Small makers of sauce, honey, hair masks and cream fill sachets by hand or send them out to a packer. They need a wheeled pneumatic machine that one person can run: paste is poured in, plain laminated film is supplied in rolls, and closed, separate sachets come out. It works in kitchens and packing rooms, is wiped down daily, and changes product several times a week.

We expect to sell 300 a year at no more than 5,000 dollars each. We are a packaging machinery firm with sheet metal, welding, machining, assembly and wiring shops. Regular suppliers do castings, forgings, mouldings, extrusions, spinning, gears, springs, plating and heat treatment, and we buy catalogue parts freely.

| Need | Target or limit |
|---|---|
| Dose, set by hand without tools | 15 to 90 ml |
| Output at the largest dose | at least 15 sachets a minute |
| Spread between doses | within 2% |
| Thickest paste | needs 5 bar to move, also at the lowest air pressure |
| Paste held | at least 20 litres |
| Height of the filling edge | at most 1,550 mm |
| Floor space, all fittings included | 1,500 x 650 mm, to pass a 700 mm doorway |
| Mass, empty | at most 110 kg |
| Film | 160 mm wide, 76 mm core, rolls up to 8 kg |
| Compressed air | 4 to 6 bar, 8 mm tube |
| Mains | 110 V, at most 700 W for the machine itself |
| Cleaning | everything paste touches opens with ordinary hand tools, within 20 minutes |
| Safety | hands kept from blades, hot parts and closing parts while it runs |

The designer's answer:

**1. One sachet in four seconds**

Fifteen a minute leaves 4 s for each sachet. Film 160 wide, folded once, gives a bag 80 wide. I fill it to two thirds at most, so that paste stays out of the top seal. I estimate that a bag 160 long holds 150 ml, so it takes 100 ml. That covers 90, and I rate the machine for 100.

**2. Measuring paste that changes thickness**

A timed valve under the hopper would be cheapest. But the head over the valve falls from 443 mm with a full hopper to 87 mm at its neck, so the flow would fall with it. A piston measures volume instead.
- The barrel has a 26 bore: 531 mm², so 100 ml takes 188 mm. A standard air cylinder, 32 bore and 200 stroke, drives it.
- The areas are 804 to 531, so 4 bar of air gives 6.1 bar in the paste before friction, and 6 bar gives 9.1.
- A servo screw would stop more exactly, but the price rules it out. A reed switch ends the suction stroke. A handwheel moves it 1.25 mm a turn, which is 0.66 ml. The slider's lock screw and the suction throttle's lock nut are knurled, since hexagon ones would need a key and a spanner at a change of dose.

**3. Switching between hopper and nozzle**

Ball valves would have to open on suction, which is under 1 bar, and thick paste holds them off their seats. I use a 50 mm rotor with passages of 19 and 20 mm, turned 90 degrees by a 25 bore cylinder. The lever arm is never below 34 mm, so 4 bar gives at least 412 mm² x 0.4 MPa x 0.034 m = 5.6 N m. A second valve, a 10 mm plug at the nozzle, shuts off the fill pipe.

The valve body is investment cast in 316. Milled from solid, it would need a block of about 8 kg, most of it chips. The hopper is spun, so its wall has no long seam inside to clean. Clamp joints to ISO 2852 connect hopper, barrel and nozzle.

A finger in the hopper's neck would reach the rotor, 87 - 25 = 62 mm down. A grid, screwed to two lugs 70 mm above the neck, stops it 132 mm away; ISO 13857 asks for 120 behind square openings of up to 30 mm. Mine are 25, wider than the rotor's passages. With four round holes they leave about 8,400 mm² open, five times the neck's 1,590. How the thickest paste sinks through is to be tested.

**4. Making a bag from one roll**

Two webs sealed on four sides would need a second reel and a second long seam. One web folded round an oval tube needs one seam. The tube is 44 x 30, about 122 mm round, which leaves some 19 mm of each edge behind it for the sealing bars and the pull wheels.

Jaws that travel down with the film would carry knife, heaters and leads through 160 mm every cycle. Mine stay at one height, and two rubber-tyred wheels on a stepper draw the film.

After a 160 draw the bag's bottom is at z = 160 and the paste reaches about 267. The jaws' lower edge is at 305.

**5. Closing four hot blocks with one motor**

Air cylinders on the jaws would press half as hard again at 6 bar as at 4. One camshaft closes everything, and springs set the force.
- Each cam has two lobes, so half a turn makes one bag. The motor turns at 1,650 rpm through a 100:1 worm box: 16.5 rpm, or 1.82 s per half turn.
- The jaws press with 390 N on 80 x 19 mm of film: 0.26 MPa. Each jaw arm is 130 mm long against a 100 mm tail, so its roller carries 507 N, besides the return spring's pull.
- Open, the jaws stand about 55 mm apart below the fill pipe. An 80 mm bag can't bulge beyond 160/π = 51 mm.
- The knife is fixed to its arm, 1 mm behind the open jaw's face. The jaw clamps first, then gives way 4 mm, and the knife comes through.

The upright bars are copper, because a 100 mm heater must warm all 165 mm. The jaws are C45.

**6. A cabinet that rolls through a door**

A welded tube frame under loose panels would add about 8.6 m of 25 mm tube, nearly 10 kg. Instead, top, control slope and front are one folded 1.2 mm sheet of 304, welded to a tray 870 x 500 on six castors. The mechanism is a separate plated steel frame, built on the bench and passed in through the door opening.

**7. How the pieces are made at 300 a year**

- Cabinet, guard, filler base, hopper grid: laser and brake, with no dedicated tools.
- Shafts, ferrules, nozzle, piston: turned. The barrel is honed.
- Arms, jaws, bars, cylinder blocks: milled.
- Cams: turned and milled, tracks hardened. Gears: hobbed.
- Former: laser-cut sheet, pressed or rolled, then welded.
- Control housing: moulded ABS, for its display well and screw bosses. This tool pays back slowly.
- Bought: motors, worm box, cylinders, air valves, bearings, heaters, springs, seals, clamps, castors and switchgear.

**8. Order of assembly**

1. Weld and polish the cabinet; fit the castors.
2. Build frame, worm box, arms, camshaft and film drive on the bench.
3. Pass the mechanism in and bolt it; add the motor.
4. Fit bars, jaws, knife, wheels and former from the front.
5. Fit controls and electrics plate; wire the cabinet.
6. Build the filler on its base, bolt it on top and plug in its cable.
7. Add nozzle, fill pipe, hopper with its grid, film stand, guard, panels and door. Run empty bags, then weigh doses.

**9. Check against the brief**

| Target | Verdict |
|---|---|
| Dose 15 to 90 ml | Met: rated 10 to 100; the full stroke is 106 ml. Handwheel, lock screw and the throttle's lock nut all turn without tools |
| 15 a minute | To be tested: valve 0.3 + dose 0.75 + valve 0.3 + cam 1.82 = 3.17 s, or 18.9 a minute while it runs; stops to empty the bin may take a fifth of the time |
| Spread 2% | To be tested: 5 ms of switching scatter in a 0.75 s stroke is 0.7%, but only if the suction throttle is reset to that time at each change of dose |
| 5 bar paste | To be tested: 6.1 bar at 4 bar of air, less seal friction. On suction, under 1 bar fills the barrel; what the thickest paste needs there is to be worked out |
| 20 litres | Met: 26 to the brim |
| Filling edge | Met: 1,400 of 1,550 mm |
| Floor space | Met: about 1,330 x 570 with a 250 mm roll, of 1,500 x 650 |
| Mass | Estimated at 85 kg, perhaps 97; to be weighed |
| Film | Width and core met, and 80 N at mid-span put about 21 MPa in the 17 mm shaft. To be tested: a full roll has about 0.071 kg m², so against 0.42 N m of drag it can run on some 50 mm after each draw. A sprung dancer rod must take up that slack; it isn't in the model yet |
| Air | Inlet met: push-in 8; work with thick paste at 4 bar is to be tested |
| 700 W | Met: heaters 300, motor 176 and a fully loaded 24 V supply 75 make 551, and 626 even if that supply lost as much as it gives. The rating of 500 is too low and must be raised |
| Cleaning | Opens with hand tools; the time is to be tested |
| Wiped down daily | Not shown: the skin is stainless, but the fan's grille and the arms' windows let water in; splash protection for the electrics is to be worked out |
| Safety | Missed in part, see below |
| Price | Not costed: parts and labour must be added up against the 5,000 dollars before release. One cam motor, an air-driven piston and folded sheet serve it |

Weak spots, all still open:
- The guard covers the cross jaws and knife in front and at the sides, but is open above and below. The upright bars, pull wheels and valve lever are uncovered. A hinged cover, switched into the stop circuit, must enclose bars, wheels, jaws and a bin for the sachets, since an outlet for a bag up to 51 mm thick would also let an arm in; the lever needs a fixed cover that closes round its swinging cylinder and reaches over the piston rod, whose nut runs bare into the barrel's mouth. Sizes are to be worked out, within the 110 - 97 = 13 kg still free.
- The dose has no hard stop. The scale is a guide, so the first doses of each product must be weighed.
- A stop during dosing can let an estimated 9 ml more into the bag, which must then be thrown away.
- A stop can leave the sealers shut. A handwheel on the motor, behind the door, opens them in 25 turns at most. That is too slow for a caught hand, so the new cover must stay locked until the machine is stopped and the camshaft stands.
- The motor's 0.69 N m x 100, at an assumed efficiency of 45%, gives about 31 N m at the camshaft, against an estimated need of 30. This needs an early test. The motor also starts for every bag, 900 times an hour at 15 a minute; whether its winding bears that heat is to be worked out.
- The former's tube hangs from one gusset and would bend at an estimated 80 N sideways. Gusset and bracket must be made thicker.
- The jaws need about 12 minutes to heat, before losses.

The model below has neither these two covers nor the bin, the lock and the dancer rod yet. I won't release it for building until they are in.

design.py (build123d, millimetres) builds the pieces and their assembly, and ends with product, the parts list, where each made piece names the folder of its shop programs. Its other words: bodies: what moves as one, the first standing still; joins: how the copies of a body hold; joints: a tree, each at 0 in the pose drawn; stops: copies that meet at the end of a range; loops: pins that close a linkage; couples: gears, screws, belts and cables; followers: pushed along until they touch; springs: their two ends; order: each copy with the way it comes from, and how far; show: about six seconds of the product at work; yearly: how many are made in a year; spec: the ratings, loads, sizes and flows of such a product; drives: what moves each axis; tools: tool points with their payload; unit: two parts of one bought reducer or screw; harnesses: wires and cables with their ends, holds and runs, cut to length. Part 1 of 8:

FILE: design.py
"""Paste sachet form-fill-seal machine, 10 to 100 ml: a pneumatic piston filler on a cam-driven three-side-seal bag maker."""

from math import asin, atan2, ceil, cos, degrees, hypot, pi, radians, sin, sqrt, tan

from build123d import *


X, Y, Z, ZERO = Vector(1, 0, 0), Vector(0, 1, 0), Vector(0, 0, 1), Vector(0, 0, 0)
NEAR, FAR = -1, 1  # the door side and the other one
SIDES = (NEAR, FAR)
CUT = Mode.SUBTRACT

# Standard fasteners, by thread
PITCH = {3: 0.5, 4: 0.7, 5: 0.8, 6: 1, 8: 1.25, 10: 1.5}
CLEAR = {3: 3.4, 4: 4.5, 5: 5.5, 6: 6.6, 8: 9, 10: 11}
FLATS = {4: 7, 5: 8, 6: 10, 8: 13, 10: 16, 12: 18, 14: 21}
NUT_H, THIN_NUT_H = {4: 3.2, 5: 4.7, 6: 5.2, 8: 6.8, 10: 8.4}, {5: 2.5, 8: 4}
COUNTERBORE = {5: (9, 6), 6: (11, 6.5)}  # diameter and depth
PORT_D, PORT_PITCH, PORT_DEPTH, PORT_STEM = 9.73, 0.907, 7.5, 7  # G1/8
WASHER_T = {5: 1, 6: 1.6, 8: 1.6, 10: 2, 14: 2.5}
SLIP = 0.04  # play of a shaft that is pushed into its bore by hand
LEAD_IN = 0.5  # chamfer on turned ends and at the mouths of bores
FLAT = 0.5  # depth of a flat under a set screw
CLINCH_HOLE = {4: 5.4, 6: 8.7}  # for self-clinching nuts
SEAL_CORD, SEAL_DEPTH, SEAL_GROOVE_W = 2.65, 2.35, 3.6  # ISO 3601 O-rings that slide, squeezed by a ninth
SMALL_CORD, SMALL_GROOVE_W = 1.8, 2.4
SKIN_PILOT, SKIN_CLEAR = 3.3, 5  # holes for the 4.2 tapping screws

# Cabinet: its front face is x = 0
SKIN, STOUT, ANGLE_T, LUG_T, FASCIA_T, SCALE_T = 1.2, 1.5, 2, 3, 1, 1  # sheet thicknesses
TRAY_L, TRAY_W, TRAY_H, TRAY_Z = 870, 500, 20, 65
CAB_L, HALF_W = TRAY_L - 2 * STOUT, TRAY_W / 2 - STOUT
FLOOR_Z, KNEE_Z, TOP_Z, SLOPE_RUN = TRAY_Z + STOUT, 735, 845, 150
SLOPE = degrees(atan2(TOP_Z - KNEE_Z, SLOPE_RUN))
BORDER, SEAM = 50, 1.5  # width of the hood's flanges; gap round the panels
LINTEL_Z, SILL_Z = TOP_Z - BORDER, TRAY_Z + TRAY_H
POST_X, POST_W = -386, 52
CHANNEL_X, CHANNEL_W, CHANNEL_D = -371, 60, 25
LEDGE_X, LEDGE_TOP = (-70, -35), 705
REAR_FLANGE = {NEAR: 50, FAR: 70}
FRONT_SCREW_X, POST_SCREW_X, REAR_SCREW_X = -59, -351, -809
SCREW_ZS, FRONT_SCREW_ZS = (138, 400, 743), (138, 400, 661)
HOOD_SCREW_X, HOOD_SCREW_Z, HOOD_SCREW_YS = -843, 804, (-225, -195, 0, 195, 225)
HOOD_TAB, HOOD_TAB_GAP, HOOD_SLOT_L = (38, 32), 0.8, 12  # the side flanges turn the rear corners, and meet the rear flange in a slanted seam
RIB_W, RIB_H, RIB_L, TOP_RIB_Y = 40, 12, 450, 15
VENT_X, VENT_SLOT, VENT_PITCH, VENTS = -335, (100, 4), 16, 16  # air comes in under the motor
CASTOR_XS, CASTOR_Y = (-805, -452, -62), 205
CASTOR_WHEEL_D, CASTOR_WHEEL_W, CASTOR_TRAIL, CASTOR_STEM = 50, 26, 16, 20
CASTOR_TURNS = (-36, -90, -85, 170, -95, -65)
DOOR_X, DOOR_Z, DOOR_D = (-814, -414), (88, 791), 15
HINGE_X, HINGE_Y, HINGE_IN, HINGE_PITCH = -430, 8 - HALF_W, 27, 34
LATCH_X, LATCH_Z, LATCH_W, LATCH_L, LATCH_T, LATCH_PIVOT, LATCH_BUTTON = -775, 438, 17, 72, 3, 18, -21
LATCH_GRIP = DOOR_D + 0.5
DOOR_SWITCH_X, DOOR_SWITCH_Z, DOOR_SWITCH_CUTOUT, DOOR_SWITCH_D, DOOR_SWITCH_TAGS = -792, 700, (16, 12), 24, 9
DOOR_STUD_X, DOOR_STUD_Z, DOOR_STUD_L, DOOR_STUD_FOOT = -490, 375, 16, 2
FAN_Y, FAN_Z, FAN_PITCH, GRILLE_RADII = -156, 417, 105, (26, 41, 56)
FAN_W, FAN_T, FAN_HUB, FAN_HOLE, FAN_GUARD_T = 120, 25, 42, 4.4, 2
SOCKET_Z, INLET_X, OUTLET_X, SIDE_PLUG_X = 820, -377, -317, -265
INLET_CUTOUT, INLET_T, INLET_PITCH, INLET_TAGS, OUTLET_CUTOUT, OUTLET_D, TAG_PITCH = (27.5, 31), 3, 40, Vector(0, -4, -22), (24, 23), 20, 8
BOOT_T, BOOT_GRIP, BOOT_SLOT, BOOT_NOSE, BOOT_FIT = 2.5, 10, (21, 9), 26, 0.93  # the receptacles lie 14 inside a slot that no finger enters
ROCKER_L, ROCKER_W, ROCKER_D, ROCKER_TAGS, BUTTON_THREAD, CONTACTS_L, CONTACT_PITCH = 28, 22, 22, (11, 10), 16, 42, (14, 12)
ROCKER_KEY, ROCKER_HEEL, ROCKER_PIVOT, ROCKER_PIN, ROCKER_TILT = (23, 18), 2, -1, 2.4, 15
BEZEL_D, BUTTON_D, BUTTON_FLOOR, BUTTON_TRAVEL, START_COLLAR_H, START_H, STOP_BEZEL_H = 29, 22, 3, 3, 9, 16, 11
GROMMET_HOLE, LEAD_HOLE, GRIP_HOLE, REED_HOLE, PLUG_HOLE = 16, 12, 11, 8, 15
SPARE_HOLES = ((-173, 14), (-224, 18), (-274, 18))
EARTH_X, EARTH_Y = -397, -180
BUTTON_Z, START_Y, STOP_Y, ROCKER_Z = 636, -174, -130, 570
CONSOLE_Y, CONSOLE_W, CONSOLE_L, CONSOLE_H, FASCIA, FASCIA_R = -156, 124, 172, 7, (114, 162), 7
CONSOLE_CUTOUT, CONSOLE_HOLES, CONSOLE_WALL, CONSOLE_FILLET, DRAFT = (113, 146), (96, 155), 2.2, 0.8, 1
CONSOLE_GAP, CONSOLE_GASKET_T, CONSOLE_GASKET_W, CONSOLE_R = 1, 1.5, 5, 12  # the screw bosses stop the rim this far above the hood
PIP_V, PIP_D = -28, 5  # the stub of the sprue, which locates the fascia under the keypad
BOARD, BOARD_T, BOARD_DROP = (100, 136), 1.6, 6
BOARD_HOLES = [(s * 44, v) for s in SIDES for v in (-62, -20, 62)]
DISPLAY, DISPLAY_T, DISPLAY_V, KEYPAD_V = (84, 52), 5.5, 16, -44
DISPLAY_SEAT = CONSOLE_H - FASCIA_T - DISPLAY_T
TAIL_VS, TAIL_SLOT = (DISPLAY_V + 20, KEYPAD_V), (16, 4)  # ways for the flat cables of display and keypad
SLOPE_PLUG_Y, SLOPE_PLUG_V = 108, 12
CHUTE_SLOT_YS, CHUTE_SLOT_Z = (65, 127), (142, 230)
CORNER_SCREW_AT = (0, -226, 270)
FILLER_CABLE_HOLE, GLAND_M, GLAND_THREAD, GLAND_L, GLAND_NUT_H, GLAND_BORE = (-760, 150), 25, 10, 26, 6, 7

# Electrics plate, across the cabinet; u runs toward the door
ELECTRICS_X, ELECTRICS_Z, ELECTRICS_W, ELECTRICS_H = CHANNEL_X - CHANNEL_W / 2 - STOUT, 565, 484, 420
ELECTRICS_HOLES = (468, 360)
RAIL_AT, RAIL_L, RAIL_HOLES, RAIL_H, RAIL_T = (42, 150), 260, 240, 7.5, 1
BREAKER, CONTACTOR, TERMINALS = (36, 80, 68, 2), (45, 82, 62, 5), (130.2, 46, 40, 21)  # width, height, depth, poles
BREAKER_U, CONTACTOR_U, TERMINALS_U, POLE = 150, 94, -10, TERMINALS[0] / TERMINALS[3]
LINKS = {"motor": (1, 0, [1]), "line": (2, 0, [4, 10, 16]), "neutral": (7, 6, [2]), "earth": (7, -6, [3])}  # terminals on a bridge, its lane, and the first pole of each
DUCT_L, DUCT_W, DUCT_H, DUCT_T, DUCT_PITCH, DUCT_HOLES = 400, 30, 40, 1.5, 25, 360
POWER_DUCT_V, SIGNAL_DUCT_V, RISER_U = 50, -150, 200
DUCTS_AT = [Pos(RISER_U - (DUCT_W + DUCT_L) / 2, v) for v in (POWER_DUCT_V, SIGNAL_DUCT_V)] + [Pos(RISER_U + 3, 0) * Rot(0, 0, 90)]
UNITS_V, SUPPLY_U, DRIVER_U, RELAY_US = -55, 122, -3, (-90, -140, -190)
UNIT_L, UNIT_HOLES, UNIT_FOOT, RELAY_HOLES, RELAY_FOOT = 120, 110, 2, 48, 3
SUPPLY_H, SUPPLY_PITCH, DRIVER_H, DRIVER_PITCH, UNIT_ENTRY, RELAY_SCREWS = 97, 7.5, 76, 5.08, 20, Vector(14, 22, 17)
TIE_MOUNT_H, LUG_STACK = 5, 1.6
EARTH_STUDS_AT = ((-130, 95), (160, -190))  # from the terminal row, to the door
PASSAGES_AT = {"bars": (-112, 150), "jaws": (-141, 150), "motor": (-170, 150), "stepper": (100, -120), "control": (160, -120)}

# Bag maker: filler, former and sealers share the plane y = LINE_Y
LINE_Y = 84
GUARD_L, GUARD_W, GUARD_Z = 182, 240, (275, 391)
GUARD_HOOK_ZS, GUARD_SCREW_ZS, GUARD_SCREW_Y = (302, 370), (295, 376), 111
GUARD_LIP_X, GUARD_LIP_H = (58, 128), 4
GUARD_LOCK_Y, GUARD_LOCK_H, GUARD_HOOK_GAP = 108, 14, SKIN + 0.3
FACE_T, PLATE_T, FRAME_W, FRAME_Z, DECK_END = 8, 6, 226, (260, 730), -222
PLATE_BACK = -SKIN - FACE_T
FACE_OPENINGS = [(84, 90, 0, 603), (80, 42, 0, 314)] + [(50, 124, s * 73, 447) for s in SIDES]  # width, height and middle
LEG, LEG_WALL, FOOT_BOLT_Y = 25, 2, 60
LEG_X, LEG_Y = DECK_END + LEG / 2, (FRAME_W - LEG) / 2
FRAME_BOLT_SPOTS = [(s * y, z) for y, z in ((66, 651), (102, 553)) for s in SIDES]
FRAME_SCREW_SPOTS = [(s * 30, 426) for s in SIDES]
PIVOT_X, PIVOT_Y, PIVOT_D, POST_BASE = -65, 64, 16, 20
BUSH_SEAT, BUSH_D, BUSH_L, BUSH_FLANGE = 20, 20.04, 20, 2  # ISO 2795
CAM_X, CAM_D, CAM_T, CAM_HUB, CAM_HUB_D = -165, 20, 12, 18, 40
ROLLER_D, ROLLER_SHANK, ROLLER_THREAD, ROLLER_RISE = 26, 11, 12, 2  # cam follower KR 26
KEY_W, KEY_SUNK, KEYWAY_R, CAM_KEYWAY, CAM_KEY_L, WORM_KEY_L = 6, 3.5, 0.5, 12.8, 25, 50  # DIN 6885
UCFL_PITCH, UCFL_FOOT, UCFL_SCREW_Z, NIPPLE_AT = 90, 11, 29.5, Vector(-28, 0, 18)  # flange bearing UCFL 204
ARM_H, TAIL, SPRING_ARM = 40, PIVOT_X - CAM_X, 38
SEAL_Z, SEAL_ARM_T, SEAL_ARM_TIP = 584, 8, 49
JAW_Z, JAW_ARM_T, JAW_ARM_TIP = 320, 12, 106
ARM_TIE_XS, ARM_TIE_HOLE, ARM_TIE_DROP, LEAD_ROOM = (80, 14, -35), 4, 5, 9  # the jaws' leads ride on their arms
UPPER_DECK, LOWER_DECK = SEAL_Z - ARM_H / 2 - POST_BASE, JAW_Z - ARM_H / 2 - POST_BASE
LEG_L = UPPER_DECK - FLOOR_Z - 2 * PLATE_T
SPRING_SLEEVE_D, SPRING_SLEEVE_L, NIP_SLEEVE_L = 7, 6, 20
BAR_TRAVEL, JAW_TRAVEL = 2, 4  # the near bar and jaw stand this far proud on their springs, and give way as the arms shut
CAM_R = PIVOT_Y - ROLLER_D / 2  # the shut arms are parallel
SEAL_LIFT, JAW_LIFT = 9, 23
SEAL_OPEN, JAW_OPEN = degrees(asin(SEAL_LIFT / TAIL)), degrees(asin(JAW_LIFT / TAIL))
SEAL_WINDOW, JAW_WINDOW, JAW_PLATE_WINDOW = (56, 86), (54, 111), (54, 90)
BAR_X, BAR_W, BAR_T, BAR_Z, BAR_STUD_PITCH = 31, 18, 20, (-105, 60), 80
BAR_HEATER_D, BAR_HEATER_Y, BAR_HEATER_Z, BAR_PROBE_ZS, HEATER_POCKET = 6, 6, -47, (-20, 20), 8.5
RIB_DEPTH, BAR_RIBS, BAR_BEVEL, JAW_RIBS, JAW_BEVEL = 0.5, (-3, 0, 3), 3, (-8.5, -6, -3.5, 3.5, 6, 8.5), 4
JAW_HEATER_D, JAW_HEATER_Z, ANVIL_SLOT, PROBE_H, PROBE_THREAD = 8, -8.5, (3, 6), 9, 5
CARRIER_W, CARRIER_H, CARRIER_T, CARRIER_PITCH = 22, 100, 6, 25
JAW_X, JAW_L, JAW_T, JAW_STUD_PITCH, JAW_HEATER_Y, JAW_PROBE_X, JAW_PROBE_Y = 65, 110, 30, 60, 16, 15, 24
JAW_TAPS = {NEAR: 5, FAR: 6}  # for the knife jaw's studs and the anvil's screws
KNIFE_L, KNIFE_T, KNIFE_SLOT, KNIFE_TOOTH, KNIFE_BEVEL, KNIFE_EDGE = 96, 1.5, (2, 13), 1.5, 30, 0.05
KNIFE_SUNK, KNIFE_BACK = 1, 11  # its points and its back, behind the face of the open jaw; the roots of its teeth end 1.5 beyond the clamped film
TANG_W, TANG_WAY, TANG_END = 28, (38, 6.5), PIVOT_Y - JAW_ARM_T / 2 + JAW_TRAVEL  # the tang passes through the jaw and bears on the arm
HOLDER_T, HOLDER_H, HOLDER_PITCH, HOLDER_SCREW_Z = 14, 19, 16, -14.5
STUD_D, STUD_L, STUD_THREADS, STUD_TAP, STUD_FLATS, STUD_COLLAR, STUD_NUT_H = 6, 39, (9, 16), 11, 12, 4, 5.1
SEAT_M, SEAT_PITCH, SEAT_THREAD, SPRING_SEAT = 8, 1, 13, 10  # two jammed nuts under each spring set the pressure
STUD_HOLE, STUD_SLOT, SPACER_BORE, JAW_STUD_DEPTH = 6.5, 8.5, 6.2, 16  # a hot bar or jaw has room to grow, and to rock until it lies flat on its mate
LEAD_HOLE_Y, LEAD_HOLE_Z = 55, 528
LEAD_SPOTS = [(s * LEAD_HOLE_Y, LEAD_HOLE_Z) for s in SIDES]
SENSOR_X, SENSOR_FOOT_X, SENSOR_W, SENSOR_PITCH, SENSOR_GAP, SENSOR_THREAD, SENSOR_L = -236, -211, 28, 14, 2, 40, 48
WORM_FACE, WORM_HUB, WORM_BORE, WORM_OFFSET, WORM_FLANGE, WORM_FLANGE_T, WORM_RATIO = 36.5, 39, 18, 40, 70, 7, 100  # worm box 040
WORM_Z, WORM_SEAT = LOWER_DECK - PLATE_T - WORM_FACE, 2 * WORM_HUB - 0.5
MOTOR_GLAND = Vector(-70, 58, -72)
MOTOR_L, MOTOR_SHAFT_D, MOTOR_SHAFT_L, MOTOR_KEY, MOTOR_TAIL = 190, 11, 23, (4, 7), 192  # the key's width and top; the shoulder of the second shaft end
MOTOR_WHEEL_D, MOTOR_WHEEL_HUB, MOTOR_WHEEL_SCREW = 100, 28, 8
B14_CIRCLE = 75  # IEC 63 B14 flange, and the side face of the worm box
PULL_Z, PULL_D, PULL_X = 444, 36, (27, 42)
MODULE, GEAR_TEETH, PINION_TEETH, GEAR_W, GEAR_L, BACKLASH = 1.5, 24, 20, 10, 21, 0.08
PULL_Y, TYRE_W, TYRE_SEAT, WHEEL_L = PULL_D / 2, PULL_X[1] - PULL_X[0], 22, 32
TYRE_D = PULL_D + 1  # 70 Shore A: the tyres take the nip spring's force before the gears bottom
GEAR_SCREW, WHEEL_SCREW = Vector(0, 10, 6), Vector(0, 9.5, -24)  # where the set screws enter the hubs
PULL_SHAFT_D, PULL_BEARING_D, PULL_BEARING_W, PULL_COLLAR_L, STEPPER_SHAFT_D = 10, 22, 6, 21, 8  # bearings 6900
PULL_SEAT, CIRCLIP_D, CIRCLIP_T, CIRCLIP_GROOVE = PULL_BEARING_D - 0.01, 23, 1, 1.1  # DIN 472
SWING_PIN_D, SWING_PIN_L, SWING_BORE, SWING_PLAY = 10, 53, 6.4, 0.4
STEPPER_Y, NEMA23 = PULL_Y + MODULE * (GEAR_TEETH + PINION_TEETH) / 2, 47.14
HOUSING_L, HOUSING_W, HOUSING_PITCH, SWING_GAP = 47, 32, 72, 2
HOUSING_BACK, BEARING_SPAN = PLATE_BACK - HOUSING_L, HOUSING_L - SWING_GAP
STEPPER_SPACER, STEPPER_PLATE_T, STEPPER_L, STEPPER_FLANGE = 22, 4, 56, 5
STEPPER_X = HOUSING_BACK - STEPPER_SPACER - STEPPER_PLATE_T
SWING_Z, RELEASE_X, RELEASE_Z, RELEASE_ROD_D, RELEASE_ROD_L, RELEASE_THREAD, RELEASE_NECK = 500, -25, 420, 10, 220, 14, 8
NIP_SPRING_Y, NIP_ANCHOR_Z = -102, 320
HANDLE_Y, HANDLE_Z, HANDLE_BORE, HANDLE_X, HANDLE_SCREW_X, BUSH_FLATS = -157, 395, 8, 9.2, 18, 12.5
ECCENTRIC_D, ECCENTRIC_T, THROW, ECCENTRIC_TAP = 48, 12, 7, 16

# Former
TUBE_X, TUBE_L, TUBE_W, TUBE_END, TUBE_T, FORMER_T = 67, 44, 30, 430, 1.5, 1
THROAT_Z, FORMER_LEAN, TROUGH_L, MOUTH_R = 684, 13, 166, 50
COLLAR_L, COLLAR_FOOT, FILM_GAP, BAND_Z, BAND_LEG = 76, 3, 1, 666, 28
FORMER_BRACKET_X, FORMER_BRACKET_T, FORMER_STUD_Y, FORMER_STUD_Z, TILT_STUD_Z = 8, 3, 46, 716, 666
FORMER_STUD_L, TILT_STUD_L = 57, 32
KEEL_T, KEEL_Z, KEEL_NOTCH, SPINE_W, SPINE_Z, SPINE_PLAY = 5, (649, 724), (18, 16), 8, (600, 658), 0.2
FLANK_REACH, COLLAR_REACH = 110, TUBE_X + TUBE_L / 2 - FORMER_BRACKET_X - FORMER_BRACKET_T
TROUGH_SIDE = [(-50, TROUGH_L), (-52, 156), (-78, 154), (-92, 138), (-54, 80), (-32, 0)]
COLLAR_SIDE = [((z * sin(radians(FORMER_LEAN)) - COLLAR_REACH) / cos(radians(FORMER_LEAN)), z) for z in (COLLAR_L, 35)] + [(-48, COLLAR_FOOT)]

# Film stand
STAND_X, STAND_TUBE, STAND_FOOT, STAND_KNEE, STAND_RISE = -19, 25, 580, 917, 50
STAND_BOLT_ZS = (596, 696)
CORNER_LEGS, CORNER_L = (32, 22), 140
STAND_L, REEL_ALONG, ROD_ALONG, SPARE_ALONG = 480, 454, (27, 222), (49, 69, 177)
SLEEVE_D, REEL_SOCKET_D, REEL_SOCKET_BORE, REEL_SPIGOTS, REEL_END_PLAY = 14, 16, 12, (21, 8), 11
EYE_HOLE_ZS = (888, 904)
ROD_D, EDGE_COLLAR_Y, EDGE_SCREW, COLLAR_D, COLLAR_W, COLLAR_NOSE = 14, 118, 3, 28, 12, 1.5
FILM_W, ROLL_D, CORE_D, CORE_BORE, REEL_SHAFT_D, HUB_FLANGE = 160, 132, 92, 76, 17, 6
HUB_D, HUB_CONE, HUB_CONE_Z = 84, (72, 76.5), (-25, 2)
REEL_BEARING_D, REEL_BEARING_W, REEL_SEAT = 35, 10, 10.5  # bearings 6003
BRAKE_D, BRAKE_T, BRAKE_SPRING_L, BRAKE_FLAT, BRAKE_FLAT_L = 50, 2, 14, 7, 110

# Filler
BASE_X, BASE_W, BASE_H, STRAP_T = (-870, -158), 250, 60, 3
STRAP_XS, STRAP_W, STRAP_L, STRAP_BOLT_Y = (-833, -193), 66, 300, 138
BASE_Z = TOP_Z + STRAP_T + BASE_H
AXIS_H = 49
AXIS_Z = BASE_Z + AXIS_H
BASE_SLOT_AT, BASE_SLOT = (-292, 20), (25, 6)
BASE_RIB_X, BASE_RIB_W, BASE_RIB_H = (-590, BASE_X[1] - 2 * STOUT), 62, 16
DOUBLER_L, DOUBLER_T = 60, 4
BLOCK_T, BLOCK_H, BLOCK_SCREW_PITCH = 12, 76, 40
SADDLE_XS, SADDLE_W, SADDLE_SCREW_PITCH, SADDLE_GAP = (-476, -292), 88, 64, 1
CYLINDER_FRONT, STROKE, CYLINDER_W, CAP_L, CAP_W, TIE_PITCH, TIE_THREAD = -562, 200, 38, 28, 45, 32.5, 16  # ISO 15552, bore 32
CAP_SPIGOT, SPIGOT_HOLE, SPIGOT_RECESS, ROD_STAND, ROD_THREAD = 30, 30.1, 4.5, 26, 22
CYLINDER_L = 94 + STROKE
CYLINDER_REAR = CYLINDER_FRONT - CYLINDER_L
PORT_XS = (CYLINDER_FRONT - 17, CYLINDER_REAR + 17)
END_PLATE_Y = (-32, 46)
ADJUST_Y, DOSE_SCREW_H, DOSE_GUIDE_H, DOSE_ROD_D, JOURNAL_D, DOSE_JOURNALS = 36, 17, 33, 8, 6, (34, 11)
DOSE_SCREW_PLAY, DOSE_GUIDE_PLAY = 0.6, 1  # between the end plates, more than the cylinder's length strays
SLIDER_X, SLIDER_L, SLIDER_Y, LOCK_TURN = -736, 18, (CYLINDER_W / 2 + SCALE_T + 0.5 - ADJUST_Y, END_PLATE_Y[1] - ADJUST_Y), 180
FRONT_REED_X, REED_L, REED_W, REED_H, SCALE_L = -609, SLIDER_L - 1, 8, 6, 230
HANDWHEEL_GAP, HANDWHEEL_SCREW, LOCK_SCREW_L = 16, 7, 8
BARREL_D, BARREL_BORE, BARREL_END = 32, 26, -495
PISTON_X, PISTON_L, PISTON_GROOVES, PISTON_SEAL, PISTON_THREAD = -484, 36, (7, 20), 21.2, 24
ROD_NUT_X, ROD_NUT_H, ROD_END_L, ROD_END_THREAD = CYLINDER_FRONT + ROD_STAND + 2, 5, 43, 20
PISTON_ROD_D, PISTON_ROD_L, PISTON_ROD_TAP = 16, PISTON_X - ROD_NUT_X - ROD_NUT_H, 19
VALVE_X, VALVE_D, VALVE_L, COVER_T, COVER_CIRCLE = -182, 76, 72, 8, 63
ROTOR_D, PASSAGE_D, ROTOR_GROOVE, ROTOR_SEAL, SPINDLE_D = 50, 20, 24, 45, 14
COVER_SPIGOT, SPINDLE_BUSH_D, SPINDLE_BUSH_L = 4, 16, 15
VALVE_FOOT, VALVE_FOOT_SCREWS, VALVE_EAR_T, VALVE_BOLT_Y, VALVE_SLOT = (40, 60), ((-12, -18), (12, 18)), 5, 51, (CLEAR[6], 1)
BIG_FERRULE, SMALL_FERRULE, FERRULE_RIM, FERRULE_L, GASKET_T = 64, 50.5, 2.85, 21, 2  # ISO 2852
GASKET_FREE = 2.4  # before the clamp squeezes it
BEAD_D, BEAD_CIRCLE = 3, {BIG_FERRULE: 56.5, SMALL_FERRULE: 43.5}
HOPPER_JOINT, BARREL_JOINT, OUTLET_JOINT = 65, 55, 77  # from the rotor's axis
BARREL_CLAMP_TURN = 25
LEVER_R, LEVER_ANGLE, LEVER_Y, LEVER_W, LEVER_T, LEVER_TAIL, LEVER_SCREW, LEVER_SLIT, VALVE_SWING = 53, 50, 6, 26, 12, -22, -14, 1.5, 90
CRANK_PIN, CLEVIS_PIN = (10, 16, 8, 13), (8, 20, 6, 11)  # ISO 7379: diameter and length of shoulder and thread
CLEVIS_AT, CLEVIS_X, CLEVIS_Y, CLEVIS_GAP, CLEVIS_SCREW_XS = Vector(-456, -3, 943), (-22, 10), (-11.5, 20), 16.2, (-15, 3)
VALVE_PORTS, VALVE_PORT_R, VALVE_BORE_END, VALVE_EYE_W = (26, 151), 16, 140, 16
HOPPER_D, HOPPER_TOP, HOPPER_SHOULDER, HOPPER_BEND, LIP_D, LIP_RISE, NECK_D, NECK_BORE = 392, 1400, 1266, 6, 410, 4, 48, 45
NECK_Z = AXIS_Z + HOPPER_JOINT + GASKET_T / 2 + FERRULE_L
GRID_D, GRID_T, GRID_RISE, GRID_SQUARE, GRID_SCREW_PITCH, GRID_LUG_D = 144, 3, 70, 25, 129, 12  # keeps fingers 120 or more from the rotor
NOZZLE_X, NOZZLE_D, NOZZLE_Z, NOZZLE_FLANGE_D, NOZZLE_FLANGE_T = -46, 25, (-34, 42), 46, 6
NOZZLE_BORE, INLET_BORE, SEAT_PILOT, SEAT_PILOT_L, SEAT_SEAL = 16, 15, 17, 6, 14
UNION, UNION_PITCH, UNION_THREAD, UNION_FLATS, UNION_H, UNION_LIP, SEAT_COLLAR, SEAT_COLLAR_T = 22, 1.5, 12, 27, 18, 3, 20, 4
NOZZLE_POST_L, NOZZLE_POST_THREADS, NOZZLE_POST_PITCH, NOZZLE_CYLINDER_W, NOZZLE_CYLINDER_L, NOZZLE_PORTS = 44, (12, 7), 25.5, 36, 55, (9, 46)
PLUG_D, PLUG_Z, PLUG_GROOVES, PLUG_SEAL, PLUG_THREAD, PLUG_LIFT = 10, (-39, 62), (-34, 18), 7, 8, 20
SEAT_L, PIPE_D, PIPE_WALL, PIPE_KNEE, PIPE_SLANT, PIPE_BEND, PIPE_END = 16, 16, 2, 862, 29, 60, 600
LANCE_D, LANCE_END, LANCE_THREAD = 20, 385, 10
LANCE_PILOT, TIP_L, TIP_BORE, TIP_CONE, TIP_FLATS, TIP_FLAT_L = 6, 20, 8, 5, 17, 12
LANCE_L = PIPE_END + LANCE_THREAD + LANCE_PILOT - LANCE_END - TIP_L
AIR_W, BOWL_Z, BOWL_L, KNOB_Z, DOME_Z, DOME_H, DUMP_VALVE_L = 40, -21, 56, 24, 12, 27, 38
GAUGE_L, DIAL_D, DIAL_Z, DIAL_T = 28, 37, 24, 1
FILTER_X, OILER_X, AIR_Y, AIR_Z = -763, -716, LINE_Y - (BASE_W + AIR_W) / 2, 963
AIR_BRACKET_X, AIR_BRACKET_W, AIR_BRACKET_H, AIR_BRACKET_L, AIR_SLOT_L, AIR_FOOT, AIR_SCREW_PITCH = (FILTER_X + OILER_X) / 2, 32, 82, 52, 36, 20, 13
AIR_VALVES_AT, AIR_VALVE_PITCH, AIR_FEED_Y = Vector(-674, 150, BASE_Z - STOUT), 60, -32
AIR_VALVE, COIL_W, COIL_H, FITTING_L, AIR_OUTLET_Z, REAR_OUTLETS, FRONT_OUTLETS = (35, 66, 26), 16, 22, 18.5, -16, (-10, 10), (-21, -7, 7, 21)
SUPPLY_HOLE_Z, THROTTLE_MOUTH, ELBOW_MOUTH, PUSH_IN_L = 879, Vector(22, 0, 10.5), Vector(18, 0, 12), 24
AIR_FEED_Z = SUPPLY_HOLE_Z - AIR_VALVES_AT.Z
GRIP_HOLES, HOSE_HOLES = ((-572, 12), (-838, 12)), ((-349, 30), (-256, 36))  # for one hose; for a pair
REED_HOLES = ((FRONT_REED_X, LINE_Y), (-836, 138))

# Frames that several pieces share
SLOPE_FRAME = Location(Plane((-SLOPE_RUN / 2, 0, (TOP_Z + KNEE_Z) / 2), x_dir=Y, z_dir=(sin(radians(SLOPE)), 0, cos(radians(SLOPE)))))
CONSOLE = SLOPE_FRAME * Pos(CONSOLE_Y, 0)
ELECTRICS = Location(Plane((ELECTRICS_X, 0, ELECTRICS_Z), x_dir=-Y, z_dir=-X))
LINE = Pos(0, LINE_Y, 0)
THROAT = Pos(TUBE_X + TUBE_L / 2, LINE_Y, THROAT_Z) * Rot(0, -FORMER_LEAN, 0)
STAND_WAY = Vector(cos(radians(STAND_RISE)), 0, sin(radians(STAND_RISE)))
STAND_CORNER = Vector(STAND_X, 0, STAND_KNEE)
REEL_AT = STAND_CORNER + STAND_WAY * REEL_ALONG + Y * LINE_Y
VALVE_AT, NOZZLE_AT = Vector(VALVE_X, LINE_Y, AXIS_Z), Vector(NOZZLE_X, LINE_Y, AXIS_Z)
LEVER_WAY = X.rotate(Axis.Y, -LEVER_ANGLE)
CRANK_AT = Vector(VALVE_X, CLEVIS_AT.Y, AXIS_Z) + LEVER_WAY * LEVER_R
CRANK_BACK = Vector(VALVE_X, CLEVIS_AT.Y, AXIS_Z) + LEVER_WAY.rotate(Axis.Y, -VALVE_SWING) * LEVER_R
REACH, REACH_WAY = (CRANK_AT - CLEVIS_AT).length, (CRANK_AT - CLEVIS_AT).normalized()
VALVE_STROKE, VALVE_ROD_TIP = REACH - (CRANK_BACK - CLEVIS_AT).length, REACH - ROD_END_L + ROD_END_THREAD - 3


# ---------------------------------------------------------------- features

def place(at, way=Z, across=None):
    """A frame at a point, its z along way and its x along across."""
    return Location(Plane(at, x_dir=across or (Y if abs(way.X) > 0.99 else X), z_dir=way))


def places(points, way=Z, across=None):
    return [place(point, way, across) for point in points]


def corners(length, width, z=0):
    return [Vector(a * length / 2, b * width / 2, z) for a in SIDES for b in SIDES]


def circle_of(d, count, start, z=0):
    return [(X * (d / 2)).rotate(Axis.Z, start + 360 * k / count) + Z * z for k in range(count)]


def about(size):
    return -size / 2, size / 2


def block(xs, ys, zs, mode=Mode.ADD):
    with Locations((min(xs), min(ys), min(zs))):
        Box(*(abs(b - a) for a, b in (xs, ys, zs)), align=Align.MIN, mode=mode)


def boss(d, length, at=ZERO, way=Z, mode=Mode.ADD):
    with Locations(place(at, way)):
        Cylinder(d / 2, length, align=(Align.CENTER, Align.CENTER, Align.MIN), mode=mode)


def drill(d, depth, points, way=Z):
    with Locations(*places(points, way)):
        Cylinder(d / 2, depth, align=(Align.CENTER, Align.CENTER, Align.MIN), mode=CUT)


def tap(m, depth, points, way=Z, pitch=None):
    """Blind tapped holes, drilled three pitches deeper than the thread."""
    pitch = pitch or PITCH[m]
    drill(m - pitch, depth + 3 * pitch, points, way)
    drill(m, depth, points, way)


def pad(length, width, height, radius=0, frame=Location(), mode=Mode.ADD, taper=0):
    """A rectangle with round corners, raised from a frame."""
    with BuildSketch(Plane(frame)) as outline:
        if 2 * radius >= min(length, width):
            SlotOverall(max(length, width), min(length, width), rotation=90 * (width > length))
        elif radius:
            RectangleRounded(length, width, radius)
        else:
            Rectangle(length, width)
    extrude(outline.sketch, height, dir=Plane(frame).z_dir, taper=taper, mode=mode)


def prism(points, height, frame=Location(), radius=0, mode=Mode.ADD):
    with BuildSketch(Plane(frame)) as outline:
        Polygon(*points, align=None)
        if radius:
            fillet(outline.vertices(), radius)
    extrude(outline.sketch, height, dir=Plane(frame).z_dir, mode=mode)


def hexagon(flats, height, frame=Location(), mode=Mode.ADD):
    with BuildSketch(Plane(frame)) as outline:
        RegularPolygon(flats / 2, 6, major_radius=False)
    extrude(outline.sketch, height, dir=Plane(frame).z_dir, mode=mode)


def turned(profile, at=ZERO, way=Z, mode=Mode.ADD):
    """A closed profile of (diameter, height), revolved."""
    with BuildSketch(Plane(place(at, way) * Plane.XZ.location)) as outline:
        Polygon(*[(d / 2, z) for d, z in profile], align=None)
    revolve(outline.sketch, Axis(at, way), mode=mode)


def stepped(steps, at=ZERO, way=Z, mode=Mode.ADD):
    """A shaft or bore of (diameter, length) steps."""
    profile, z = [(0, 0)], 0
    for d, length in steps:
        profile += [(d, z), (d, z + length)]
        z += length
    turned(profile + [(0, z)], at, way, mode)


def shaft(steps, z=0, leads=(LEAD_IN, LEAD_IN), mode=Mode.ADD):
    """(diameter, length) steps along z, with a lead-in at each end; cut, they are a bore."""
    flare, profile = -2 if mode == Mode.ADD else 2, []
    for d, length in steps:
        profile += [(d, z), (d, z + length)]
        z += length
    (first_d, low), (last_d, high) = profile[0], profile[-1]
    ends = [(0, low), (first_d + flare * leads[0], low), (first_d, low + leads[0])], [(last_d, high - leads[1]), (last_d + flare * leads[1], high), (0, high)]
    turned(list(dict.fromkeys(ends[0] + profile[1:-1] + ends[1])), mode=mode)


def threaded(m, length, pitch=None):
    """The steps of an outside thread from its tip to its shoulder, where it has a DIN 76 relief."""
    pitch = pitch or PITCH[m]
    relief = max(1.5, ceil(3 * pitch) / 2)
    return [(m, length - relief), (round(m - 1.6 * pitch, 1), relief)]


def groove(root, outer, width, z):
    turned([(root, z - width / 2), (outer + 1, z - width / 2), (outer + 1, z + width / 2), (root, z + width / 2)], mode=CUT)


def screw_flat(d, z, length=8, side=1):
    """A flat for a set screw, on the +y or -y side of a shaft."""
    block(about(d), (side * (d / 2 - FLAT), side * d), (z - length / 2, z + length / 2), CUT)


def flange(start, end, inward, way, leg, t, mitres=(0, 0), ears=0):
    """A square bend of inner radius t along an outer corner line, and its leg; mitres narrow the leg and ears widen it."""
    start, line = Vector(start), Vector(end) - Vector(start)
    with BuildSketch(Plane(start, x_dir=inward, z_dir=inward.cross(way))) as bend:
        with Locations((2 * t, 2 * t)):
            Circle(2 * t)
            Circle(t, mode=CUT)
        Rectangle(2 * t, 2 * t, align=Align.MIN, mode=Mode.INTERSECT)
    extrude(bend.sketch, line.length, dir=line.normalized())
    first, last = ((leg - 2 * t) * tan(radians(mitre)) for mitre in mitres)
    outline = [(-ears, 2 * t), (line.length + ears, 2 * t), (line.length + ears - last, leg), (first - ears, leg)]
    extrude(Face(Wire.make_polygon([start + line.normalized() * s + way * h for s, h in outline])), t, dir=inward)


def pan(length, width, depth, t, ends=True):
    """A sheet on z = 0 with its long sides, and its ends, folded up."""
    a, b, ears = length / 2 - 2 * t * ends, width / 2 - 2 * t, (t - 0.2) * ends
    block((-a, a), (-b, b), (0, t))
    for s in SIDES:
        flange((-a, s * width / 2, 0), (a, s * width / 2, 0), Y * -s, Z, depth, t, ears=ears)
        if ends:
            flange((s * length / 2, -b, 0), (s * length / 2, b, 0), X * -s, Z, depth, t, ears=ears)


def square_tube(size, wall, zs):
    pad(size, size, zs[1] - zs[0], wall + 0.5, Pos(0, 0, zs[0]))
    pad(size - 2 * wall, size - 2 * wall, zs[1] - zs[0], 0.5, Pos(0, 0, zs[0]), CUT)


def ferrule(d, neck, length, at=ZERO, way=Z):
    """An ISO 2852 clamp flange with its 20 degree back and its gasket groove; way points from the face into the neck."""
    back = FERRULE_RIM + (d - neck) / 2 * tan(radians(20))
    turned([(0, 0), (d, 0), (d, FERRULE_RIM), (neck, back), (neck, length), (0, length)], at, way)
    with Locations(place(at, way)):
        Torus(BEAD_CIRCLE[d] / 2, BEAD_D / 2, mode=CUT)


def snap_body(length, width, depth, barb, grip):
    """A body for a cut-out of this length and width, with a catch at each end behind a sheet of thickness grip."""
    half = length / 2 - 0.1
    block((-half, half), about(width - 0.4), (-depth, 0))
    for s in SIDES:
        prism([(s * (half - 1), -grip), (s * (half + 0.6), -grip), (s * (half - 1), -grip - 7)], barb, place((0, barb / 2, 0), -Y))


def tags(points, way=-Z):
    """Tabs 4.8 x 0.8 for push-on receptacles."""
    for spot in places(points, way):
        pad(0.8, 4.8, 7, 0, spot)


def arm_windows(frame, depth, jaw_window):
    """Openings for the four arms and the two pull shafts; the frame's x runs across the machine and its y up."""
    for s in SIDES:
        for (inner, outer), z, above in ((SEAL_WINDOW, SEAL_Z, 0), (jaw_window, JAW_Z, LEAD_ROOM)):
            pad(outer - inner, ARM_H + 4 + above, depth, 1, frame * Pos(s * (inner + outer) / 2, z + above / 2), CUT)
    pad(PULL_D + 22, 20, depth, 10, frame * Pos(0, PULL_Z), CUT)


# ---------------------------------------------------------------- standard parts

def make_cap_screw(m, length):
    head, socket = {4: (7, 3), 5: (8.5, 4), 6: (10, 5), 8: (13, 6)}[m]
    with BuildPart() as screw:
        turned([(0, -length), (m - 1, -length), (m, 0.5 - length), (m, 0), (head, 0), (head, 0.9 * m), (head - 0.2 * m, m), (0, m)])
        hexagon(socket, m, Pos(0, 0, 0.45 * m), CUT)
    return screw.part


def make_bolt(m, length):
    head, flats = {5: 3.5, 6: 4, 8: 5.3, 10: 6.4}[m], FLATS[m]
    with BuildPart() as bolt:
        hexagon(flats, head)
        turned([(0.95 * flats, head), (1.3 * flats, head), (1.3 * flats, head - 0.1 * flats)], mode=CUT)
        turned([(0, -length), (m - 1.2, -length), (m, 0.6 - length), (m, 0), (0, 0)])
    return bolt.part


def make_pan_screw(d, length):
    head, height = {2.9: (5.5, 2.4), 3: (5.6, 2.4), 4: (8, 3.1), 4.2: (8, 3.5), 5: (9.5, 3.7), 6: (12, 4.6)}[d]
    tip, lead = (d - 1, 0.5) if d in PITCH else (0.2 * d, 0.8 * d)
    with BuildPart() as screw:
        turned([(0, -length), (tip, -length), (d, lead - length), (d, 0), (head, 0), (head, height), (0, height)])
        fillet(screw.edges().filter_by(GeomType.CIRCLE).sort_by(Axis.Z)[-1], 0.55 * height)
        for turn in (0, 90):
            pad(0.5 * head, 0.12 * head, height, 0, Pos(0, 0, 0.45 * height) * Rot(0, 0, turn), CUT)
    return screw.part


def make_set_screw(m, length):
    with BuildPart() as screw:
        turned([(0, -length), (m - 1.2, -length), (m, 0.6 - length), (m, 0), (0, 0)])
        hexagon(m / 2, 2, Pos(0, 0, -2), CUT)
    return screw.part


def make_threaded_rod(m, length):
    with BuildPart() as rod:
        turned([(0, -length), (m - 1.2, -length), (m, 0.6 - length), (m, 0), (0, 0)])
    return rod.part


def make_nut(m, height=None):
    height, flats = height or NUT_H[m], FLATS[m]
    with BuildPart() as nut:
        hexagon(flats, height)
        turned([(0.95 * flats, height), (1.3 * flats, height), (1.3 * flats, height - 0.1 * flats)], mode=CUT)
        drill(m, height, [ZERO])
    return nut.part


def make_lock_nut(m):
    with BuildPart() as nut:
        hexagon(FLATS[m], NUT_H[m])
        turned([(0, 0), (1.5 * m, 0), (1.28 * m, 0.3 * m), (0, 0.3 * m)], (0, 0, NUT_H[m]))
        Hole(m / 2)
    return nut.part


def make_stud_nut():
    """ISO 7042 M5: its crown is pinched, and locks at a heat that nylon wouldn't bear."""
    with BuildPart() as nut:
        hexagon(FLATS[5], 3.6)
        turned([(0, 3.6), (7.6, 3.6), (6.4, STUD_NUT_H), (0, STUD_NUT_H)])
        Hole(2.5)
    return nut.part


def make_clinch_nut(m):
    with BuildPart() as nut:
        stepped([(CLINCH_HOLE[m], 0.9), {4: (7.9, 2), 6: (11, 4)}[m]], Z * -0.9)
        Hole(m / 2)
    return nut.part


def make_ring(outer, bore, height):
    """A washer, spacer, bearing ring, coil spring or plain tube."""
    with BuildPart() as ring:
        turned([(bore, 0), (outer, 0), (outer, height), (bore, height)])
    return ring.part


def make_washer(m):
    return make_ring(2 * m, {5: 5.3, 6: 6.4, 8: 8.4, 10: 10.5, 14: 15}[m], WASHER_T[m])


def make_o_ring(bore, cord):
    with BuildPart() as ring:
        Torus((bore + cord) / 2, cord / 2)
    return ring.part


def make_key(length):
    with BuildPart() as key:
        pad(length, KEY_W, KEY_W, KEY_W / 2)
        chamfer(key.edges().group_by(Axis.Z)[-1], 0.4)
    return key.part


def make_tension_spring(length, outer, pin, other_pin, twist=0):
    """Close-wound with a full loop at each end; length runs from the middle of one pin to the middle of the other."""
    wire = 1.6
    eye = outer / 2 - wire
    low, high = eye - pin / 2, length - eye + other_pin / 2
    with BuildPart() as spring:
        for z, turn in ((low, 0), (high, twist)):
            with Locations(Pos(0, 0, z) * Rot(0, 0, turn) * Rot(90, 0, 0)):
                Torus(eye + wire / 2, wire / 2)
        start, end = low + eye + 1, high - eye - 1
        turned([(0, start), (outer, start + 4), (outer, end - 4), (0, end), (0, end - 2), (2 * eye, end - 5), (2 * eye, start + 5), (0, start + 2)])
    return spring.part


def make_grommet(hole, grip):
    with BuildPart() as grommet:
        turned([(hole - 3, 1.5), (hole + 3, 1.5), (hole + 4, 0), (hole, 0), (hole, -grip), (hole + 1.5, -grip), (hole, -grip - 1.5), (hole - 3, -grip - 1.5)])
    return grommet.part


def make_cable_gland():
    with BuildPart() as gland:
        stepped([(GLAND_M, GLAND_THREAD), (32, 1.5), (GLAND_M, GLAND_L - 1.5)], Z * -GLAND_THREAD)
        fillet(gland.edges().sort_by(Axis.Z)[-1], 4)
        for z, height in ((1.5, 5), (11, 10)):
            hexagon(27, height, Pos(0, 0, z))
        Hole(GLAND_BORE / 2)
        drill(20, GLAND_THREAD, [ZERO], -Z)
    return gland.part


def make_gland_nut():
    with BuildPart() as nut:
        hexagon(32, GLAND_NUT_H)
        Hole(GLAND_M / 2)
    return nut.part


def make_tie_mount():
    with BuildPart() as mount:
        pad(19, 19, 1.5, 2)
        pad(9, 5, TIE_MOUNT_H)
        block(about(5), about(5), (1.5, TIE_MOUNT_H - 1.2), CUT)
    return mount.part


def make_blanking_plug():
    with BuildPart() as plug:
        rim = [(0, 1.5), (3, 0), (-0.1, 0), (-0.1, -SKIN), (1, -SKIN), (-1, -6), (-2.5, -6), (-2.5, 0)]
        turned([(0, 1.5), *[(PLUG_HOLE + over, z) for over, z in rim], (0, 0)])
    return plug.part


# ---------------------------------------------------------------- cabinet

def make_tray():
    with BuildPart() as tray:
        pan(TRAY_L, TRAY_W, TRAY_H, STOUT)
        drill(CLEAR[10], STOUT, [(x + CAB_L / 2, s * CASTOR_Y, 0) for x in CASTOR_XS for s in SIDES])
        drill(CLEAR[6], STOUT, [(LEG_X + CAB_L / 2, LINE_Y + s * FOOT_BOLT_Y, 0) for s in SIDES])
        with BuildSketch():
            with Locations((VENT_X + CAB_L / 2, 0)), GridLocations(0, VENT_PITCH, 1, VENTS):
                SlotOverall(*VENT_SLOT)
        extrude(amount=STOUT, mode=CUT)
    return tray.part


def make_floor_rib():
    with BuildPart() as rib:
        pan(RIB_L, RIB_W, RIB_H, STOUT, ends=False)
        drill(CLEAR[10], STOUT, [(s * CASTOR_Y, 0, 0) for s in SIDES])
    return rib.part


def make_top_rib():
    with BuildPart() as rib:
        pan(RIB_L, RIB_W, RIB_H, STOUT, ends=False)
        drill(CLEAR[6], STOUT, [(y - TOP_RIB_Y, 0, 0) for y in (EARTH_Y, LINE_Y - STRAP_BOLT_Y, LINE_Y + STRAP_BOLT_Y)])
    return rib.part


def side_outline(inset, rear, bottom):
    """The cabinet's side, drawn in by inset along its top, slope and front."""
    upper, lower = tan(radians(SLOPE / 2)), tan(radians(45 - SLOPE / 2))
    return [(rear, bottom), (-inset, bottom), (-inset, KNEE_Z - inset * lower), (-SLOPE_RUN - inset * upper, TOP_Z - inset), (rear, TOP_Z - inset)]

def make_hood():
    """Top, control slope and front in one sheet; the flanges are mitred and welded at the knees."""
    bend, foot = 2 * SKIN, FLOOR_Z + STOUT
    upper, lower = SLOPE / 2, 45 - SLOPE / 2
    upper_back, lower_back = (bend * tan(radians(mitre)) + 0.2 for mitre in (upper, lower))
    downhill, front = X.rotate(Axis.Y, SLOPE), place((-SKIN, 0, 0), X)
    with BuildPart() as hood:
        with BuildSketch(Plane.XZ) as section:
            Polygon(*side_outline(0, bend - CAB_L, foot)[1:], *side_outline(SKIN, bend - CAB_L, foot)[:0:-1], align=None)
            for inset in (0, SKIN):
                fillet([section.vertices().sort_by_distance(knee)[0] for knee in side_outline(inset, 0, 0)[2:4]], bend - inset)
        extrude(amount=HALF_W - bend, both=True)
        flange((-CAB_L, bend - HALF_W, TOP_Z), (-CAB_L, HALF_W - bend, TOP_Z), X, -Z, BORDER, SKIN)
        for s in SIDES:
            rear, (wide, deep) = place((-CAB_L, s * HALF_W, TOP_Z), X), HOOD_TAB
            flange((-CAB_L, s * HALF_W, TOP_Z - 2 * bend), (-CAB_L, s * HALF_W, LINTEL_Z), X, Y * -s, wide, SKIN)
            seam = [(bend, bend), (2 * bend, 2 * bend), (wide + HOOD_TAB_GAP, deep - HOOD_TAB_GAP), (wide + HOOD_TAB_GAP, BORDER), (wide, BORDER), (wide, deep), (bend, 2 * bend)]
            prism([(-s * u, -v) for u, v in seam], SKIN, rear, mode=CUT)
            brow, knee = Vector(-SLOPE_RUN, s * HALF_W, TOP_Z), Vector(0, s * HALF_W, KNEE_Z)
            flange((bend - CAB_L, s * HALF_W, TOP_Z), brow - X * upper_back, Y * -s, -Z, BORDER, SKIN, (0, upper))
            flange(brow + downhill * upper_back, knee - downhill * lower_back, Y * -s, downhill.rotate(Axis.Y, 90), BORDER, SKIN, (upper, lower))
            flange(knee - Z * lower_back, (0, s * HALF_W, foot), Y * -s, -X, BORDER, SKIN, (lower, 0))
            drill(CLEAR[8], SKIN, [(STAND_X, s * HALF_W, z) for z in STAND_BOLT_ZS], Y * -s)
            drill(SKIN_CLEAR, SKIN, [(HOOD_SCREW_X, s * HALF_W, HOOD_SCREW_Z)], Y * -s)
        # flanges: screw slots, sockets and spare cable holes
        for y in HOOD_SCREW_YS:
            pad(SKIN_CLEAR, HOOD_SLOT_L, SKIN, SKIN_CLEAR / 2, place((-CAB_L, y, HOOD_SCREW_Z), X), CUT)
        pad(*INLET_CUTOUT, SKIN, 1, place((INLET_X, -HALF_W, SOCKET_Z), Y), CUT)  # IEC 60320 C14 inlet with fuse
        drill(2.3, SKIN, [(INLET_X + x, -HALF_W, SOCKET_Z) for x in about(INLET_PITCH)], Y)
        pad(*OUTLET_CUTOUT, SKIN, 0.5, place((OUTLET_X, -HALF_W, SOCKET_Z), Y), CUT)
        drill(PLUG_HOLE, SKIN, [(SIDE_PLUG_X, -HALF_W, SOCKET_Z)], Y)
        for x, d in SPARE_HOLES:
            drill(d, SKIN, [(x, HALF_W, SOCKET_Z)], -Y)
        # top
        drill(CLEAR[6], SKIN, [(EARTH_X, EARTH_Y, TOP_Z)] + [(x, LINE_Y + s * STRAP_BOLT_Y, TOP_Z) for x in STRAP_XS for s in SIDES], -Z)
        drill(GLAND_M + 0.3, SKIN, [(*FILLER_CABLE_HOLE, TOP_Z)], -Z)
        # slope
        pad(*CONSOLE_CUTOUT, SKIN + 1, 3, CONSOLE * Pos(0, 0, -SKIN - 0.5), CUT)
        with Locations(*[CONSOLE * Pos(spot) for spot in corners(*CONSOLE_HOLES)]):
            Cylinder(CLEAR[3] / 2, 3 * SKIN, mode=CUT)
        with Locations(SLOPE_FRAME * Pos(SLOPE_PLUG_Y, SLOPE_PLUG_V)):
            Cylinder(PLUG_HOLE / 2, 3 * SKIN, mode=CUT)
        # front: controls
        drill(BUTTON_D + 0.5, SKIN, [(0, y, BUTTON_Z) for y in (START_Y, STOP_Y)], -X)  # 22 mm control devices
        pad(ROCKER_W, ROCKER_L, SKIN, 0.5, front * Pos(STOP_Y, ROCKER_Z), CUT)
        with BuildSketch(Plane(front * Pos(HANDLE_Y, HANDLE_Z))):
            Circle(7.1)
            Rectangle(BUSH_FLATS + 0.2, 15, mode=Mode.INTERSECT)
        extrude(amount=SKIN, mode=CUT)
        drill(2.3, SKIN, [CORNER_SCREW_AT], -X)
        # front: bag maker
        arm_windows(LINE * front, SKIN, JAW_WINDOW)
        drill(CLEAR[8], SKIN, [(0, LINE_Y + y, z) for y, z in FRAME_BOLT_SPOTS + [(s * FORMER_STUD_Y, FORMER_STUD_Z) for s in SIDES]], -X)
        drill(CLEAR[5], SKIN, [(0, LINE_Y + y, z) for y, z in FRAME_SCREW_SPOTS + [(0, TILT_STUD_Z)]], -X)
        drill(LEAD_HOLE, SKIN, [(0, LINE_Y + y, z) for y, z in LEAD_SPOTS], -X)
        drill(SKIN_PILOT, SKIN, [(0, LINE_Y + s * GUARD_LOCK_Y, GUARD_Z[0] + GUARD_LOCK_H / 2) for s in SIDES], -X)
        for s in SIDES:
            for z in GUARD_HOOK_ZS:
                pad(3, 35, SKIN, 0, front * Pos(LINE_Y + s * (GUARD_W - SKIN) / 2, z + 17.5), CUT)
        for y in CHUTE_SLOT_YS:
            pad(6, CHUTE_SLOT_Z[1] - CHUTE_SLOT_Z[0], SKIN, 3, front * Pos(y, sum(CHUTE_SLOT_Z) / 2), CUT)
    return hood.part


def make_rear_panel():
    """Its flanges are the rear posts; the near one has a lip for the latch."""
    half, zs = HALF_W - SKIN, (FLOOR_Z, TOP_Z - 3)
    lip = REAR_FLANGE[NEAR] - SKIN
    with BuildPart() as panel:
        block((0, SKIN), about(2 * half - 4 * SKIN), zs)
        flange((0, half, zs[0]), (0, half, zs[1]), -Y, X, REAR_FLANGE[FAR] - SKIN, SKIN)
        flange((0, -half, zs[0]), (0, -half, zs[1]), Y, X, lip - 2 * SKIN, SKIN)
        flange((lip, -half, zs[0]), (lip, -half, zs[1]), -X, Y, DOOR_D - SKIN, SKIN)
        with BuildSketch(Plane(place((0, FAN_Y, FAN_Z), X))):
            for radius in reversed(GRILLE_RADII):
                Circle(radius + 3)
                Circle(radius - 3, mode=CUT)
            for turn in (45, -45):
                Rectangle(130, 5, rotation=turn, mode=CUT)
            with GridLocations(FAN_PITCH, FAN_PITCH, 2, 2):
                Circle(SKIN_CLEAR / 2)
        extrude(amount=SKIN, mode=CUT)
        drill(SKIN_PILOT, SKIN, [(0, y, HOOD_SCREW_Z) for y in HOOD_SCREW_YS], X)
        drill(SKIN_PILOT, 2 * half, [(HOOD_SCREW_X + CAB_L - SKIN, -half, HOOD_SCREW_Z)], Y)
        drill(SKIN_PILOT, SKIN, [(REAR_SCREW_X + CAB_L - SKIN, half, z) for z in SCREW_ZS], -Y)
    return panel.part


def make_middle_post():
    with BuildPart() as post:
        block(about(POST_W), about(SKIN), (0, LINTEL_Z - FLOOR_Z - STOUT))
    return post.part


def make_post_channel():
    length = LINTEL_Z + 5 - FLOOR_Z
    middle = FLOOR_Z + length / 2
    with BuildPart() as channel:
        pan(length, CHANNEL_W, CHANNEL_D, STOUT, ends=False)
        drill(SKIN_PILOT, STOUT, [(z - middle, s * (POST_SCREW_X - CHANNEL_X), 0) for z in SCREW_ZS for s in SIDES])
        drill(SKIN_PILOT, CHANNEL_W, [(ELECTRICS_Z + v - middle, -CHANNEL_W / 2, HALF_W - SKIN - ELECTRICS_HOLES[0] / 2) for v in about(ELECTRICS_HOLES[1])], Y)
    return channel.part


def make_panel_ledge():
    with BuildPart() as ledge:
        block(LEDGE_X, about(STOUT), (SILL_Z, LEDGE_TOP))
        drill(SKIN_PILOT, STOUT, [(FRONT_SCREW_X, -STOUT / 2, z) for z in FRONT_SCREW_ZS], Y)
    return ledge.part


def make_corner_angle():
    """Stiffens a front corner of the hood behind the film stand's bolts."""
    side, front = CORNER_LEGS
    with BuildPart() as angle:
        block((-side, -2 * LUG_T), about(CORNER_L), (0, LUG_T))
        flange(*[Y * y for y in about(CORNER_L)], -X, Z, front, LUG_T)
        drill(CLEAR[8], LUG_T, [(STAND_X + SKIN, y) for y in about(STAND_BOLT_ZS[1] - STAND_BOLT_ZS[0])])
    return angle.part
